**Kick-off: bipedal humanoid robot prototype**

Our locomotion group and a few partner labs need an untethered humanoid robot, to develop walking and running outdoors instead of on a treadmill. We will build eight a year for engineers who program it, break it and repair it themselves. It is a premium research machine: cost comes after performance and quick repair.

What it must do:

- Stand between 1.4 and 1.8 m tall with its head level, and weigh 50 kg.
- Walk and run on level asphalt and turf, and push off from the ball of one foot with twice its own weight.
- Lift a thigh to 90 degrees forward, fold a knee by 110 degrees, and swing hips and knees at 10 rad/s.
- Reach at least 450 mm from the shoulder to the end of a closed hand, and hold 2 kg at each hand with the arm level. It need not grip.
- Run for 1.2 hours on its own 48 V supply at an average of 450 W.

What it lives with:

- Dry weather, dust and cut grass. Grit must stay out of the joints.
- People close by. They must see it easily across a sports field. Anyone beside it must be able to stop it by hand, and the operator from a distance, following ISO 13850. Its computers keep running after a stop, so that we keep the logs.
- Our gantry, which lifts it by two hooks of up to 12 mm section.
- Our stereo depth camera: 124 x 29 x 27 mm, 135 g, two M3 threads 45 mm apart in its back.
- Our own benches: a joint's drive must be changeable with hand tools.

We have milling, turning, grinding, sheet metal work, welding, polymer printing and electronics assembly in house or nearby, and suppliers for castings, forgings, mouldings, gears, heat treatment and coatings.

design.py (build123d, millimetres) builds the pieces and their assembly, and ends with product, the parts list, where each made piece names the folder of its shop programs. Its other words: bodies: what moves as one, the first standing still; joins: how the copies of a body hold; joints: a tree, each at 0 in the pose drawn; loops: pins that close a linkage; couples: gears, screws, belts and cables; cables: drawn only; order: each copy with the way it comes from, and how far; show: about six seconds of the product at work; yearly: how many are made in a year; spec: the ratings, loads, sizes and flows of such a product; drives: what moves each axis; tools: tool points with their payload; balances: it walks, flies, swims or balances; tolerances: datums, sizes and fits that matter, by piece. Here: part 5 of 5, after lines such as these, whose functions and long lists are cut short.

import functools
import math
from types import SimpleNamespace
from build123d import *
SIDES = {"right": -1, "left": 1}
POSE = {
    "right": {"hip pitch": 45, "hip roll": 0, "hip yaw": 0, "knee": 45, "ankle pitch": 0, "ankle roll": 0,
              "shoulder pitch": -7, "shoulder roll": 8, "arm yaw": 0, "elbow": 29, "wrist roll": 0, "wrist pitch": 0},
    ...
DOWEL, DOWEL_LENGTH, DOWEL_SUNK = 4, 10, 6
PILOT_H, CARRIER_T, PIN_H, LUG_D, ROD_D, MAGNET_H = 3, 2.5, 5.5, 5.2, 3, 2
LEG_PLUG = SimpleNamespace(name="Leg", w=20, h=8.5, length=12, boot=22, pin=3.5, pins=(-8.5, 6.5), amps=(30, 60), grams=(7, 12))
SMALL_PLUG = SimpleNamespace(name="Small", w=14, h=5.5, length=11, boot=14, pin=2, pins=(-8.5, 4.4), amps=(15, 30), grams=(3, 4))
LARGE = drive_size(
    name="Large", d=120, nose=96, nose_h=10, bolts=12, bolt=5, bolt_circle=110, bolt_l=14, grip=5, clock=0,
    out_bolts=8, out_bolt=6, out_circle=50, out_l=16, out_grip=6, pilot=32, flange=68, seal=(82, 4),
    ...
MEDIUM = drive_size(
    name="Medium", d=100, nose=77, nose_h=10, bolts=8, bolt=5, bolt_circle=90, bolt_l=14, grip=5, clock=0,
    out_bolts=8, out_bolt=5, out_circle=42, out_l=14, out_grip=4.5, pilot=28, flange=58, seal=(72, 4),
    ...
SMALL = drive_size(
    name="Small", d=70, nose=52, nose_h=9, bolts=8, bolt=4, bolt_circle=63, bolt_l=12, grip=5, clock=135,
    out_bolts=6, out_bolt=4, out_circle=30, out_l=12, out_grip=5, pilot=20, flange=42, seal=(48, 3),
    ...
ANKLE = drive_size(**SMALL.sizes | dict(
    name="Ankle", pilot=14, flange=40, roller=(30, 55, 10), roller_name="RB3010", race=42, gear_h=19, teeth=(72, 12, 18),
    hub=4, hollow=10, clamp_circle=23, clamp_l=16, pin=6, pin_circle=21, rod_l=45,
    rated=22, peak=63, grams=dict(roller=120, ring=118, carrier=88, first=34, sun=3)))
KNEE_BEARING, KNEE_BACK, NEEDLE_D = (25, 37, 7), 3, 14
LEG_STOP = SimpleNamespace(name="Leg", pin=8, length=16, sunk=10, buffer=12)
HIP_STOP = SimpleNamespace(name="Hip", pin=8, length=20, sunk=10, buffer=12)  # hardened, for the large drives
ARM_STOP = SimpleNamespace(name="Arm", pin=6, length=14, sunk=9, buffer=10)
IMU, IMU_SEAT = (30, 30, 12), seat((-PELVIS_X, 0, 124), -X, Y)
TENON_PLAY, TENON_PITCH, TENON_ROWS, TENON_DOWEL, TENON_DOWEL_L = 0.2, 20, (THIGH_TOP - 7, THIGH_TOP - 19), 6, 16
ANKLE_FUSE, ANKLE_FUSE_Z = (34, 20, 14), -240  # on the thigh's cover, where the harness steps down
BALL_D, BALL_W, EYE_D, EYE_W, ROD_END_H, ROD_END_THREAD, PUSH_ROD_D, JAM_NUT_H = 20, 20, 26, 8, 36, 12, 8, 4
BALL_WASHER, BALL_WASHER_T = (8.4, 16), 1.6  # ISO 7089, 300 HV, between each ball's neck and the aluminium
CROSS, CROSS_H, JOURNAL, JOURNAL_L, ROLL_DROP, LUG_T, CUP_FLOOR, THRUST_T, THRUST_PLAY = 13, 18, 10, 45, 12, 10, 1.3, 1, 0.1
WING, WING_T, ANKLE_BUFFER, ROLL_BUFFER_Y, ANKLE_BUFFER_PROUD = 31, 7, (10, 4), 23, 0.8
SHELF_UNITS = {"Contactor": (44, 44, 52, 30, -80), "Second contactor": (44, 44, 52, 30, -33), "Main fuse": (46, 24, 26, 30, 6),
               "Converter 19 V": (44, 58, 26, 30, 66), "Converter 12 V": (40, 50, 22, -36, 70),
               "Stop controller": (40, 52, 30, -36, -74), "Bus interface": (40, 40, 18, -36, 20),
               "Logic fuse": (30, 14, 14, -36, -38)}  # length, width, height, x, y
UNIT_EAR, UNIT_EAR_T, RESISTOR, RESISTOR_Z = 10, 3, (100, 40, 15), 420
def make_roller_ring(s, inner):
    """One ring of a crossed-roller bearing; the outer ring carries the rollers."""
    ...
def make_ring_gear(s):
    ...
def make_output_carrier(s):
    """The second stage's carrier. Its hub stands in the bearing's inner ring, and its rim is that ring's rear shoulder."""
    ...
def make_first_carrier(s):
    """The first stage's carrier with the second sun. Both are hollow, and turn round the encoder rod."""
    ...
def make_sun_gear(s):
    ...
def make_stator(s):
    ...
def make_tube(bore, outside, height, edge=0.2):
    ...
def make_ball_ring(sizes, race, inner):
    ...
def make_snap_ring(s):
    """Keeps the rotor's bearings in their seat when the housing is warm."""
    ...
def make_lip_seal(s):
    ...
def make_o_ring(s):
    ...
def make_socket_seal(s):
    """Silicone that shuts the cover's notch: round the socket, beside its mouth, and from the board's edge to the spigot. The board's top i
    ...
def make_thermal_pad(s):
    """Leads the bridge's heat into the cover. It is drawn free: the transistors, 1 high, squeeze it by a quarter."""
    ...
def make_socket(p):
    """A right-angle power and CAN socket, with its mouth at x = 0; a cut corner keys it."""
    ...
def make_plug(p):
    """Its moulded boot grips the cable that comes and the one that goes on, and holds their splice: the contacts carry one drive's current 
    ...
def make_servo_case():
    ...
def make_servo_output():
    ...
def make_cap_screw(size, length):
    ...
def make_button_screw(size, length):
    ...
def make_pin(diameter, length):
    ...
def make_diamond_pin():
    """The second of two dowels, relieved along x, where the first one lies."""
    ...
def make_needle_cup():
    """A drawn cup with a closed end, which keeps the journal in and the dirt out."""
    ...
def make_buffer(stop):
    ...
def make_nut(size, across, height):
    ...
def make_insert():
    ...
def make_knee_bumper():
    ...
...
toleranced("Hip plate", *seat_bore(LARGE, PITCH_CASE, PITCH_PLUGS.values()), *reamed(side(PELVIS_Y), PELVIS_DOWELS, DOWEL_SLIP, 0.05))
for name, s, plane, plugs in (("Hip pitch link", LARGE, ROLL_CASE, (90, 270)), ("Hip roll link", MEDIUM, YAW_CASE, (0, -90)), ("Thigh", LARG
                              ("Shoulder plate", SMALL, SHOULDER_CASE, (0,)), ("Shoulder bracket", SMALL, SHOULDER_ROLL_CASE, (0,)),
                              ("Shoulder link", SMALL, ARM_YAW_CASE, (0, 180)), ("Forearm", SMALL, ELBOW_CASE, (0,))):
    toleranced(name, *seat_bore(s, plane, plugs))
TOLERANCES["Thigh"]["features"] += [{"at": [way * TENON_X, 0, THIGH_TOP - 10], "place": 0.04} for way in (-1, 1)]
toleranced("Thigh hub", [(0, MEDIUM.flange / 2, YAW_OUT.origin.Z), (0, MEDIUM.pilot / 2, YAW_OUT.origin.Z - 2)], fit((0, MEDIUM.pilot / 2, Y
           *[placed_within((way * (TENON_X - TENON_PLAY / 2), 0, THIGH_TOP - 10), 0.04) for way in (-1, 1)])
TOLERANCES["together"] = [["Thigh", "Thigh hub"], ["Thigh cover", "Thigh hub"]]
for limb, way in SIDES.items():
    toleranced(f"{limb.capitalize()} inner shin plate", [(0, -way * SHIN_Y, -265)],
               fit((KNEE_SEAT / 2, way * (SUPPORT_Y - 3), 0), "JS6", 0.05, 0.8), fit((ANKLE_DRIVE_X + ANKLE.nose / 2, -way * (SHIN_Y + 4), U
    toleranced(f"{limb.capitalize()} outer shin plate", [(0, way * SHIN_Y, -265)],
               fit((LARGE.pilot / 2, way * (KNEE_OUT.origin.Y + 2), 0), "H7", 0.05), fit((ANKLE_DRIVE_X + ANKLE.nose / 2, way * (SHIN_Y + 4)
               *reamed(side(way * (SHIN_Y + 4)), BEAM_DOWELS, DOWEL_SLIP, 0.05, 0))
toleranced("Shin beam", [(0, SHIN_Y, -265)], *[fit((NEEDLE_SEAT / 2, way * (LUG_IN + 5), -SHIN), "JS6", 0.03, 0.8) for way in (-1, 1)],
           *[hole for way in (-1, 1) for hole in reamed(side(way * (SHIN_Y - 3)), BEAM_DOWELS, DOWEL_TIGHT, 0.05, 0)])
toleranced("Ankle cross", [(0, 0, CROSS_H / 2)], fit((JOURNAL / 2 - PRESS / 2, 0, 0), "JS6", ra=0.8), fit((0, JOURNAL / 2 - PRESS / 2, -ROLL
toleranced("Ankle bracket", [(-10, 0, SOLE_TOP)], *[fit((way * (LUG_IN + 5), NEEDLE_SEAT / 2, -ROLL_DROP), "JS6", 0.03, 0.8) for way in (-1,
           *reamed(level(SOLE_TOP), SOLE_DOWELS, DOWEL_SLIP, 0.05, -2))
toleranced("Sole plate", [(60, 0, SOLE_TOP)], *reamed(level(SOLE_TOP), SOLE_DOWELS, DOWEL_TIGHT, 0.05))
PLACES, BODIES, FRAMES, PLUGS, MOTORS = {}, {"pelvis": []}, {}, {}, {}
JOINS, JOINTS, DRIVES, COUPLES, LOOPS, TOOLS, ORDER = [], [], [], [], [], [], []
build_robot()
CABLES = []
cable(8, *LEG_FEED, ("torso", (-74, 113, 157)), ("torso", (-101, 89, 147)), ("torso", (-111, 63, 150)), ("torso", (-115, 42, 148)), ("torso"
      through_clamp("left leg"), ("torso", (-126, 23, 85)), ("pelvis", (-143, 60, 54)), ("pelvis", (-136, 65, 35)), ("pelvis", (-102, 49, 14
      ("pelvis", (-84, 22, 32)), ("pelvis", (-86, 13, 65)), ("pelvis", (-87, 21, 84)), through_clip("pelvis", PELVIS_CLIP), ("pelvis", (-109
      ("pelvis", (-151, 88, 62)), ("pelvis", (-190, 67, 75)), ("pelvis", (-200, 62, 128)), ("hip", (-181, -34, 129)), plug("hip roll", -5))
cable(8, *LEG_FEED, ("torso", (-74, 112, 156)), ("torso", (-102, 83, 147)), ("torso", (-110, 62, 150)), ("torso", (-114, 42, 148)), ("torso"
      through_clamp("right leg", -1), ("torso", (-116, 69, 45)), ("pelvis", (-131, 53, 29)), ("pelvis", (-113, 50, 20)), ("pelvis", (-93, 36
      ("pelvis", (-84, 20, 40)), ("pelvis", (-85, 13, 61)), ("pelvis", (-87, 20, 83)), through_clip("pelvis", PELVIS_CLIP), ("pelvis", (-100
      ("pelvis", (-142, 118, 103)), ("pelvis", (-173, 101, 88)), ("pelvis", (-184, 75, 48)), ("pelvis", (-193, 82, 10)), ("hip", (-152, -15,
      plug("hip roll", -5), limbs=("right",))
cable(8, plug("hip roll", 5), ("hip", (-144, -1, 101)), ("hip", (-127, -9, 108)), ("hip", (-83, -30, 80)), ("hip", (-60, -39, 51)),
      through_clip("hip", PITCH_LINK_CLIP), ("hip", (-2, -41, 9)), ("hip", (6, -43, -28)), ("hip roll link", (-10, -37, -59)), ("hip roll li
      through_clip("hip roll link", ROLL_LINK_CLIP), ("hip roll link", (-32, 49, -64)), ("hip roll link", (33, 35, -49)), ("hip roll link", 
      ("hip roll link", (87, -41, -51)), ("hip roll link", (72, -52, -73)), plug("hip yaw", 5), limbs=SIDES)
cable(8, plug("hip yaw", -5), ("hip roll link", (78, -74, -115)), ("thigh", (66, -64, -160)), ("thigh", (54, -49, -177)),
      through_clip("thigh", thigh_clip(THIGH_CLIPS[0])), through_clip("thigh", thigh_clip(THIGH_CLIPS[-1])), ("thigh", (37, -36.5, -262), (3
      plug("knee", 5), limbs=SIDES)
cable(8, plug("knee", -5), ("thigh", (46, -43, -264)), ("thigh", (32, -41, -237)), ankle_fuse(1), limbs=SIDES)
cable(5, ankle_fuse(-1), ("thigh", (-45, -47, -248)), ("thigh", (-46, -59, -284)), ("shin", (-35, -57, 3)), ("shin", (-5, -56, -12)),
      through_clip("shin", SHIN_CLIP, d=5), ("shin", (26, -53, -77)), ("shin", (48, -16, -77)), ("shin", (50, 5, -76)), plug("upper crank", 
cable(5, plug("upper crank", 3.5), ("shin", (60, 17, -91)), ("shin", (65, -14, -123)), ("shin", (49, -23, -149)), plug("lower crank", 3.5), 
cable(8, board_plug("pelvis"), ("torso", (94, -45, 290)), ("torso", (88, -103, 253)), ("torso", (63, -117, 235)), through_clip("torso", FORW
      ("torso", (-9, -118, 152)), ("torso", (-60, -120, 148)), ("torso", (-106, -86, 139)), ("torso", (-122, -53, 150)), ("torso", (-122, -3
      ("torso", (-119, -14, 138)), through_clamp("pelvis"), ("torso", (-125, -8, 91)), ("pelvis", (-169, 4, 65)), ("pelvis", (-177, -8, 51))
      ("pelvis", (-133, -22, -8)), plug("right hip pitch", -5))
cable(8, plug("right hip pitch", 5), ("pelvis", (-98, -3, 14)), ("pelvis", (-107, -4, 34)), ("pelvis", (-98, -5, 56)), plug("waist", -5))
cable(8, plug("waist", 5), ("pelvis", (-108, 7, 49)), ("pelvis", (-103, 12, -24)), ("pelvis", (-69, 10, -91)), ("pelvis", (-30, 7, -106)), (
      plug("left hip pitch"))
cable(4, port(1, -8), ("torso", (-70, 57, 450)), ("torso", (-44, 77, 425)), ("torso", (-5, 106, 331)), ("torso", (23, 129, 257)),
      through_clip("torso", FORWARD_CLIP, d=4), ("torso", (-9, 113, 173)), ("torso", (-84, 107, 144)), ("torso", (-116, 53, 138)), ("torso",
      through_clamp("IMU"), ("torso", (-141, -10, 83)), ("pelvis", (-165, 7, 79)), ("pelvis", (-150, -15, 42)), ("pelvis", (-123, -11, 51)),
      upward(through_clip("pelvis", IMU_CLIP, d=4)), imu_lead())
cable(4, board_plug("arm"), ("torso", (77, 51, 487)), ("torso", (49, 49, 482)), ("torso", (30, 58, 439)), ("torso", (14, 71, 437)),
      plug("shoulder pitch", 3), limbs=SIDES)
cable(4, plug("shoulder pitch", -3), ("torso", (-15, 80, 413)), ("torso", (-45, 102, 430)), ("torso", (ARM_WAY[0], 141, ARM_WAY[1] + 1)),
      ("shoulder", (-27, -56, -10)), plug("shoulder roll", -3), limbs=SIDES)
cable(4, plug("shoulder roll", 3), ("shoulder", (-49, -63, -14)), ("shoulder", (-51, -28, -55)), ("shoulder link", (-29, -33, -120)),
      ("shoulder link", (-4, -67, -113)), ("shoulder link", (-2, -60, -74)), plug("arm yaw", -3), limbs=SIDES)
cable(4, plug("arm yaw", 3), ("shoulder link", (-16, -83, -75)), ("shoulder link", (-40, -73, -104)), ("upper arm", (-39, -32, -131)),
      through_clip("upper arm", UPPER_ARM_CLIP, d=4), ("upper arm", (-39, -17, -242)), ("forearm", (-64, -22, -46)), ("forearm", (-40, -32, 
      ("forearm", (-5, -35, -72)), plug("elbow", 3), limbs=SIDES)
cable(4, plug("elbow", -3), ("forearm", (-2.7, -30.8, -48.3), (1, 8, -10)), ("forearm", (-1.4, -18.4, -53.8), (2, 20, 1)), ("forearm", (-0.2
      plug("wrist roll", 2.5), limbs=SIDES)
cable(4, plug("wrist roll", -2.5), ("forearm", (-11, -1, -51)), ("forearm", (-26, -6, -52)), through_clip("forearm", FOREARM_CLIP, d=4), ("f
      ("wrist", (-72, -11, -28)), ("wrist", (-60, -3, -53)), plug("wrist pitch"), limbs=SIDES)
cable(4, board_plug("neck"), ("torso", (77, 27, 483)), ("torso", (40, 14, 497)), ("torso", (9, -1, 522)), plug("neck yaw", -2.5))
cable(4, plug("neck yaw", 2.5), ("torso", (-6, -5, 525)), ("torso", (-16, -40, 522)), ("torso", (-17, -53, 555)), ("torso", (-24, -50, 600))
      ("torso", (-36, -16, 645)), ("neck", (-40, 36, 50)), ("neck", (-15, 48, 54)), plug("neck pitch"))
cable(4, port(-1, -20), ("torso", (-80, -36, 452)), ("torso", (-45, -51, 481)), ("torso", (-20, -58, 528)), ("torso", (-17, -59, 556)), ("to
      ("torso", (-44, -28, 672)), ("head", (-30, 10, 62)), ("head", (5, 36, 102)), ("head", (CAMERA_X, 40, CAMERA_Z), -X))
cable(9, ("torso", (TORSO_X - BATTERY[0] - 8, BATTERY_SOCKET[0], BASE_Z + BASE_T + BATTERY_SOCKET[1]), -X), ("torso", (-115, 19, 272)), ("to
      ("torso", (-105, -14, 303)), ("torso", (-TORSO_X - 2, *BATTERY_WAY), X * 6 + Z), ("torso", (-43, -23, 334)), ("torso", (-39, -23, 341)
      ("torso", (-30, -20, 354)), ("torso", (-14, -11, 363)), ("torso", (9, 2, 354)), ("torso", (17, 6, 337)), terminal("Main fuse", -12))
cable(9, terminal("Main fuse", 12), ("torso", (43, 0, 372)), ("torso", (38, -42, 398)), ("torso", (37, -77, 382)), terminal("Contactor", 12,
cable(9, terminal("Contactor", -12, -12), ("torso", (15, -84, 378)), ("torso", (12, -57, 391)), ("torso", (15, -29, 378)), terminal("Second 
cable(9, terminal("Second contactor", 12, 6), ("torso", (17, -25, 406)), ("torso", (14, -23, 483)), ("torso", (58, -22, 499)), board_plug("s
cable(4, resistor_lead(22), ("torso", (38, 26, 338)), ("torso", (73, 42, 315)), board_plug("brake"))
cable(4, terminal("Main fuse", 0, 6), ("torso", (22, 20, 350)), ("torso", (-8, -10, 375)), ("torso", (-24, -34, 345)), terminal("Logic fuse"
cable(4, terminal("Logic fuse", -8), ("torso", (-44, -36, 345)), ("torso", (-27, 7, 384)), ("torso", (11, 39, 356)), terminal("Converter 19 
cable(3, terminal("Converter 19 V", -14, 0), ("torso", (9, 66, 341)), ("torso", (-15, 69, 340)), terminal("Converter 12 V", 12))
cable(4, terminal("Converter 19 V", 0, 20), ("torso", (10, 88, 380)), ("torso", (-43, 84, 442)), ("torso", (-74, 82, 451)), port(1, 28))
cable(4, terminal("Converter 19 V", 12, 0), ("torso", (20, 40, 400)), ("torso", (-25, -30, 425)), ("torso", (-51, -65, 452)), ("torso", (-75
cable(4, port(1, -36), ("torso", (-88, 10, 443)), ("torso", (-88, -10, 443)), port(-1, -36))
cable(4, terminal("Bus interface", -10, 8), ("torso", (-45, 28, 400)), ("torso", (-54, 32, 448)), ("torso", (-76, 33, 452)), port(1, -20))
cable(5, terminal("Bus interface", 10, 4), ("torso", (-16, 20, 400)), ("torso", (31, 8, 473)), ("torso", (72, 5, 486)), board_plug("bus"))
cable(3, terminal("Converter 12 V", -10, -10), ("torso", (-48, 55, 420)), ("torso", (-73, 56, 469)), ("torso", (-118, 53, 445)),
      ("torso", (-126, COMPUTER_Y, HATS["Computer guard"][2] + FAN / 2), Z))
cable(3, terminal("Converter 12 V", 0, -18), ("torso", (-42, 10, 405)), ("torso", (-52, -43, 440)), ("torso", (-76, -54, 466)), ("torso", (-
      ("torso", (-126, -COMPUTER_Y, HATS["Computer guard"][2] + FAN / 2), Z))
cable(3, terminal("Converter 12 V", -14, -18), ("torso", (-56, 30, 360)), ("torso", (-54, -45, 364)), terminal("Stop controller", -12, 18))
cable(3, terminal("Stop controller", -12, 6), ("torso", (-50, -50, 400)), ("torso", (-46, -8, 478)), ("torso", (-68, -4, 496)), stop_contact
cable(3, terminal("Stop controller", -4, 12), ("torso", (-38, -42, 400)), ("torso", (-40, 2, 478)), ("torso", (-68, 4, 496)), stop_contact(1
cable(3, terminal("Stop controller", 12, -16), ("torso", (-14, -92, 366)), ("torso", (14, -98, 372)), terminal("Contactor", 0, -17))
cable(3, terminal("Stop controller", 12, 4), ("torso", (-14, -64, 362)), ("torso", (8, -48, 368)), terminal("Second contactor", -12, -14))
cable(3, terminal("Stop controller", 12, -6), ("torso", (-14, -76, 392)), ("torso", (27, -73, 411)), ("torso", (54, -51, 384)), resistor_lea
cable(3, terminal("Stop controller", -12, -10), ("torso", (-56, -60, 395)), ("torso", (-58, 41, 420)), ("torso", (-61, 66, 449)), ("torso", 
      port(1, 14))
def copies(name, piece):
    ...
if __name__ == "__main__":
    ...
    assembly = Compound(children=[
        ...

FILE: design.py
        *copies("Medium output bearing outer ring", make_roller_ring(MEDIUM, inner=False)),  # Medium output bearing outer ring
        *copies("Medium output bearing inner ring", make_roller_ring(MEDIUM, inner=True)),  # Medium output bearing inner ring
        *copies("Medium ring gear", make_ring_gear(MEDIUM)),  # Medium ring gear
        *copies("Medium output carrier", make_output_carrier(MEDIUM)),  # Medium output carrier
        *copies("Medium first carrier", make_first_carrier(MEDIUM)),  # Medium first carrier
        *copies("Medium sun gear", make_sun_gear(MEDIUM)),  # Medium sun gear
        *copies("Medium lip seal", make_lip_seal(MEDIUM)),  # Medium lip seal
        *copies("Encoder rod 45", make_pin(ROD_D, 45)),  # Encoder rod 45
        *copies("Small output bearing outer ring", make_roller_ring(SMALL, inner=False)),  # Small output bearing outer ring
        *copies("Small output bearing inner ring", make_roller_ring(SMALL, inner=True)),  # Small output bearing inner ring
        *copies("Small ring gear", make_ring_gear(SMALL)),  # Small ring gear
        *copies("Small output carrier", make_output_carrier(SMALL)),  # Small output carrier
        *copies("Small first carrier", make_first_carrier(SMALL)),  # Small first carrier
        *copies("Small sun gear", make_sun_gear(SMALL)),  # Small sun gear
        *copies("Small lip seal", make_lip_seal(SMALL)),  # Small lip seal
        *copies("Encoder rod 40", make_pin(ROD_D, 40)),  # Encoder rod 40
        *copies("Ankle output bearing outer ring", make_roller_ring(ANKLE, inner=False)),  # Ankle output bearing outer ring
        *copies("Ankle output bearing inner ring", make_roller_ring(ANKLE, inner=True)),  # Ankle output bearing inner ring
        *copies("Ankle ring gear", make_ring_gear(ANKLE)),  # Ankle ring gear

        *copies("Ankle output carrier", make_output_carrier(ANKLE)),  # Ankle output carrier
        *copies("Ankle first carrier", make_first_carrier(ANKLE)),  # Ankle first carrier
        *copies("Ankle sun gear", make_sun_gear(ANKLE)),  # Ankle sun gear
        *copies("Ankle lip seal", make_lip_seal(ANKLE)),  # Ankle lip seal
        *copies("Large stator", make_stator(LARGE)),  # Large stator
        *copies("Large rotor", make_tube(LARGE.rotor_bore, LARGE.rotor_d, LARGE.stator[2])),  # Large rotor
        *copies("Large O-ring", make_o_ring(LARGE)),  # Large O-ring
        *copies("Bearing 6901 inner ring", make_ball_ring(LARGE.ball, LARGE.ball_race, inner=True)),  # Bearing 6901 inner ring
        *copies("Bearing 6901 outer ring", make_ball_ring(LARGE.ball, LARGE.ball_race, inner=False)),  # Bearing 6901 outer ring
        *copies("Snap ring 24", make_snap_ring(LARGE)),  # Snap ring 24
        *copies("Large socket seal", make_socket_seal(LARGE)),  # Large socket seal
        *copies("Medium stator", make_stator(MEDIUM)),  # Medium stator
        *copies("Medium rotor", make_tube(MEDIUM.rotor_bore, MEDIUM.rotor_d, MEDIUM.stator[2])),  # Medium rotor
        *copies("Medium O-ring", make_o_ring(MEDIUM)),  # Medium O-ring
        *copies("Medium socket seal", make_socket_seal(MEDIUM)),  # Medium socket seal
        *copies("Small stator", make_stator(SMALL)),  # Small stator
        *copies("Small rotor", make_tube(SMALL.rotor_bore, SMALL.rotor_d, SMALL.stator[2])),  # Small rotor
        *copies("Small O-ring", make_o_ring(SMALL)),  # Small O-ring
        *copies("Bearing 688 inner ring", make_ball_ring(SMALL.ball, SMALL.ball_race, inner=True)),  # Bearing 688 inner ring
        *copies("Bearing 688 outer ring", make_ball_ring(SMALL.ball, SMALL.ball_race, inner=False)),  # Bearing 688 outer ring
        *copies("Snap ring 16", make_snap_ring(SMALL)),  # Snap ring 16
        *copies("Small socket seal", make_socket_seal(SMALL)),  # Small socket seal
        *copies("Leg thermal pad", make_thermal_pad(LARGE)),  # Leg thermal pad
        *copies("Leg socket", make_socket(LEG_PLUG)),  # Leg socket
        *copies("Leg plug", make_plug(LEG_PLUG)),  # Leg plug
        *copies("Small thermal pad", make_thermal_pad(SMALL)),  # Small thermal pad
        *copies("Small socket", make_socket(SMALL_PLUG)),  # Small socket
        *copies("Small plug", make_plug(SMALL_PLUG)),  # Small plug
        *copies("Rotor encoder magnet", make_tube(*LARGE.magnet)),  # Rotor encoder magnet
        *copies("Small rotor encoder magnet", make_tube(*SMALL.magnet)),  # Small rotor encoder magnet
        *copies("Output encoder magnet", make_pin(ROD_D, MAGNET_H)),  # Output encoder magnet
        *copies("Leg stop pin", make_pin(LEG_STOP.pin, LEG_STOP.length)),  # Leg stop pin
        *copies("Leg stop buffer", make_buffer(LEG_STOP)),  # Leg stop buffer
        *copies("Hip stop pin", make_pin(HIP_STOP.pin, HIP_STOP.length)),  # Hip stop pin
        *copies("Hip stop buffer", make_buffer(HIP_STOP)),  # Hip stop buffer
        *copies("Knee bumper", make_knee_bumper()),  # Knee bumper
        *copies("Ankle buffer", make_pin(*ANKLE_BUFFER)),  # Ankle buffer
        *copies("Tenon dowel", make_pin(TENON_DOWEL, TENON_DOWEL_L)),  # Tenon dowel
        *copies("Arm stop pin", make_pin(ARM_STOP.pin, ARM_STOP.length)),  # Arm stop pin
        *copies("Arm stop buffer", make_buffer(ARM_STOP)),  # Arm stop buffer
        *copies("Servo case", make_servo_case()),  # Servo case
        *copies("Servo output", make_servo_output()),  # Servo output
        *copies("Rod end", make_rod_end()),  # Rod end
        *copies("Rod end ball", make_rod_ball()),  # Rod end ball
        *copies("Needle bearing", make_needle_cup()),  # Needle bearing
        *copies("Thrust washer", make_tube(JOURNAL + 0.2, CROSS_H, THRUST_T)),  # Thrust washer
        *copies("Ankle journal", make_pin(JOURNAL, JOURNAL_L)),  # Ankle journal
        *copies("Diamond pin", make_diamond_pin()),  # Diamond pin
        *copies("Jam nut", make_nut(8, 13, JAM_NUT_H)),  # Jam nut
        *copies("Rod end washer", make_tube(*BALL_WASHER, BALL_WASHER_T)),  # Rod end washer
        *copies("Dowel", make_pin(DOWEL, DOWEL_LENGTH)),  # Dowel
        *copies("Insert", make_insert()),  # Insert
        *copies("Knee bearing inner ring", make_ball_ring(KNEE_BEARING, 28.8, inner=True)),  # Knee bearing inner ring
        *copies("Knee bearing outer ring", make_ball_ring(KNEE_BEARING, 28.8, inner=False)),  # Knee bearing outer ring
        *copies("Battery", make_battery()),  # Battery
        *copies("Contactor", make_eared_unit(*SHELF_UNITS["Contactor"][:3])),  # Contactor
        *copies("Second contactor", make_eared_unit(*SHELF_UNITS["Second contactor"][:3])),  # Second contactor
        *copies("Main fuse", make_eared_unit(*SHELF_UNITS["Main fuse"][:3])),  # Main fuse
        *copies("Logic fuse", make_eared_unit(*SHELF_UNITS["Logic fuse"][:3])),  # Logic fuse
        *copies("Stop controller", make_eared_unit(*SHELF_UNITS["Stop controller"][:3])),  # Stop controller
        *copies("Bus interface", make_eared_unit(*SHELF_UNITS["Bus interface"][:3])),  # Bus interface
        *copies("Brake resistor", make_eared_unit(*RESISTOR)),  # Brake resistor
        *copies("Converter 19 V", make_eared_unit(*SHELF_UNITS["Converter 19 V"][:3])),  # Converter 19 V
        *copies("Converter 12 V", make_eared_unit(*SHELF_UNITS["Converter 12 V"][:3])),  # Converter 12 V
        *copies("Inertial unit", make_eared_unit(*IMU)),  # Inertial unit
        *copies("Motion computer", make_computer()),  # Motion computer
        *copies("Perception computer", make_computer()),  # Perception computer
        *copies("Fan", make_fan()),  # Fan
        *copies("Standoff", make_standoff()),  # Standoff
        *copies("Stop button", make_stop_button()),  # Stop button
        *copies("Stop button nut", make_nut(16, 19, 4)),  # Stop button nut
        *copies("Lifting eye", make_lifting_eye()),  # Lifting eye
        *copies("Camera", make_camera()),  # Camera
        *copies("Grommet", make_grommet()),  # Grommet
        *copies("Slot liner", make_slot_liner()),  # Slot liner
        *copies("Cable clip", make_cable_clip(8)),  # Cable clip
        *copies("Shin cable clip", make_cable_clip(5)),  # Shin cable clip
        *copies("Small cable clip", make_cable_clip(4)),  # Small cable clip
        *copies("Ankle fuse", make_eared_unit(*ANKLE_FUSE)),  # Ankle fuse
        *copies("Vest", make_vest()),  # Vest
        *copies("Vest collar", make_vest_collar()),  # Vest collar
        *copies("Chest tape", make_tape("chest")),  # Chest tape
        *copies("Skirt tape", make_tape("skirt")),  # Skirt tape
        *copies("Left brace tape", make_tape("left")),  # Left brace tape
        *copies("Right brace tape", make_tape("right")),  # Right brace tape
        *copies("Hem binding", make_binding("hem")),  # Hem binding
        *copies("Left armhole binding", make_binding("left")),  # Left armhole binding
        *copies("Right armhole binding", make_binding("right")),  # Right armhole binding
        *copies("Button screw M2_5x5", make_button_screw(2.5, 5)),  # Button screw M2_5x5
        *copies("Button screw M3x10", make_button_screw(3, 10)),  # Button screw M3x10
        *copies("Button screw M3x6", make_button_screw(3, 6)),  # Button screw M3x6
        *copies("Button screw M3x8", make_button_screw(3, 8)),  # Button screw M3x8
        *copies("Button screw M4x10", make_button_screw(4, 10)),  # Button screw M4x10
        *copies("Button screw M4x6", make_button_screw(4, 6)),  # Button screw M4x6
        *copies("Button screw M4x8", make_button_screw(4, 8)),  # Button screw M4x8
        *copies("Button screw M5x12", make_button_screw(5, 12)),  # Button screw M5x12
        *copies("Button screw M5x14", make_button_screw(5, 14)),  # Button screw M5x14
        *copies("Button screw M5x16", make_button_screw(5, 16)),  # Button screw M5x16
        *copies("Button screw M5x20", make_button_screw(5, 20)),  # Button screw M5x20
        *copies("Cap screw M3x10", make_cap_screw(3, 10)),  # Cap screw M3x10
        *copies("Cap screw M3x12", make_cap_screw(3, 12)),  # Cap screw M3x12
        *copies("Cap screw M3x16", make_cap_screw(3, 16)),  # Cap screw M3x16
        *copies("Cap screw M3x40", make_cap_screw(3, 40)),  # Cap screw M3x40
        *copies("Cap screw M3x8", make_cap_screw(3, 8)),  # Cap screw M3x8
        *copies("Cap screw M4x12", make_cap_screw(4, 12)),  # Cap screw M4x12
        *copies("Cap screw M4x16", make_cap_screw(4, 16)),  # Cap screw M4x16
        *copies("Cap screw M4x20", make_cap_screw(4, 20)),  # Cap screw M4x20
        *copies("Cap screw M4x45", make_cap_screw(4, 45)),  # Cap screw M4x45
        *copies("Cap screw M5x12", make_cap_screw(5, 12)),  # Cap screw M5x12
        *copies("Cap screw M5x14", make_cap_screw(5, 14)),  # Cap screw M5x14
        *copies("Cap screw M6x16", make_cap_screw(6, 16)),  # Cap screw M6x16
        *copies("Cap screw M8x35", make_cap_screw(8, 35)),  # Cap screw M8x35
    ])


def stance(seconds, **angles):
    move = {}
    for name, angle in angles.items():
        limb, kind = name.replace("_", " ").split(" ", 1) if name.split("_")[0] in SIDES else ("", name.replace("_", " "))
        move[f"{limb} {kind}".strip()] = angle - POSE[limb][kind]
    return {"move": move, "seconds": seconds}


product = {
    "name": "Bipedal humanoid robot prototype",
    "yearly": 8,
    "pieces": {name: PIECES[name] for name in PLACES},
    "bodies": BODIES,
    "joins": JOINS,
    "joints": JOINTS,
    "loops": LOOPS,
    "couples": COUPLES,
    "drives": DRIVES,
    "tools": TOOLS,
    "balances": True,
    "cables": CABLES,
    "tolerances": TOLERANCES,
    "order": ORDER,
    "show": [
        stance(0.8, right_hip_pitch=18, right_knee=50, right_ankle_pitch=-30, left_hip_pitch=35, left_knee=105, left_ankle_pitch=-10, waist=0,
               right_shoulder_pitch=5, left_shoulder_pitch=0, right_elbow=70, left_elbow=70, neck_pitch=5),
        stance(0.8, right_hip_pitch=-6, right_knee=57, right_ankle_pitch=4, left_hip_pitch=45, left_knee=45, left_ankle_pitch=0, left_hip_roll=0, left_hip_yaw=0,
               waist=10, right_shoulder_pitch=30, left_shoulder_pitch=-25, right_elbow=85, left_elbow=50),
        stance(0.8, right_hip_pitch=35, right_knee=105, right_ankle_pitch=-10, left_hip_pitch=18, left_knee=50, left_ankle_pitch=-30, waist=0,
               right_shoulder_pitch=0, left_shoulder_pitch=5, right_elbow=70, left_elbow=70),
        stance(0.9, right_hip_pitch=32, right_knee=60, right_ankle_pitch=-27, right_hip_roll=2, right_ankle_roll=-2, left_hip_pitch=-10, left_knee=95, left_ankle_pitch=20,
               left_hip_yaw=25, left_hip_roll=10, neck_pitch=40, neck_yaw=20, right_shoulder_roll=30, left_shoulder_roll=35, right_hip_yaw=-3),
        stance(0.7, left_hip_pitch=60, left_knee=20, left_ankle_pitch=-10, left_ankle_roll=12, left_hip_roll=0, waist=15, right_shoulder_pitch=40,
               left_shoulder_pitch=-30, left_arm_yaw=20, left_wrist_roll=40, left_wrist_pitch=-25, neck_pitch=15),
        stance(1.2, left_hip_pitch=32, left_knee=60, left_ankle_pitch=-27, left_ankle_roll=0, left_hip_yaw=0, waist=-20, neck_yaw=-50, neck_pitch=0, left_shoulder_pitch=0,
               left_shoulder_roll=12, right_shoulder_pitch=100, right_shoulder_roll=45, right_arm_yaw=40, right_elbow=80, right_wrist_roll=50, right_wrist_pitch=30),
        stance(1.0, **{f"{limb} {kind}".strip().replace(" ", "_"): angle for limb in POSE for kind, angle in POSE[limb].items()}),
    ],
    "spec": {"grams": 50000, "volts": 48, "watts": 450, "run_hours": 1.2},
}
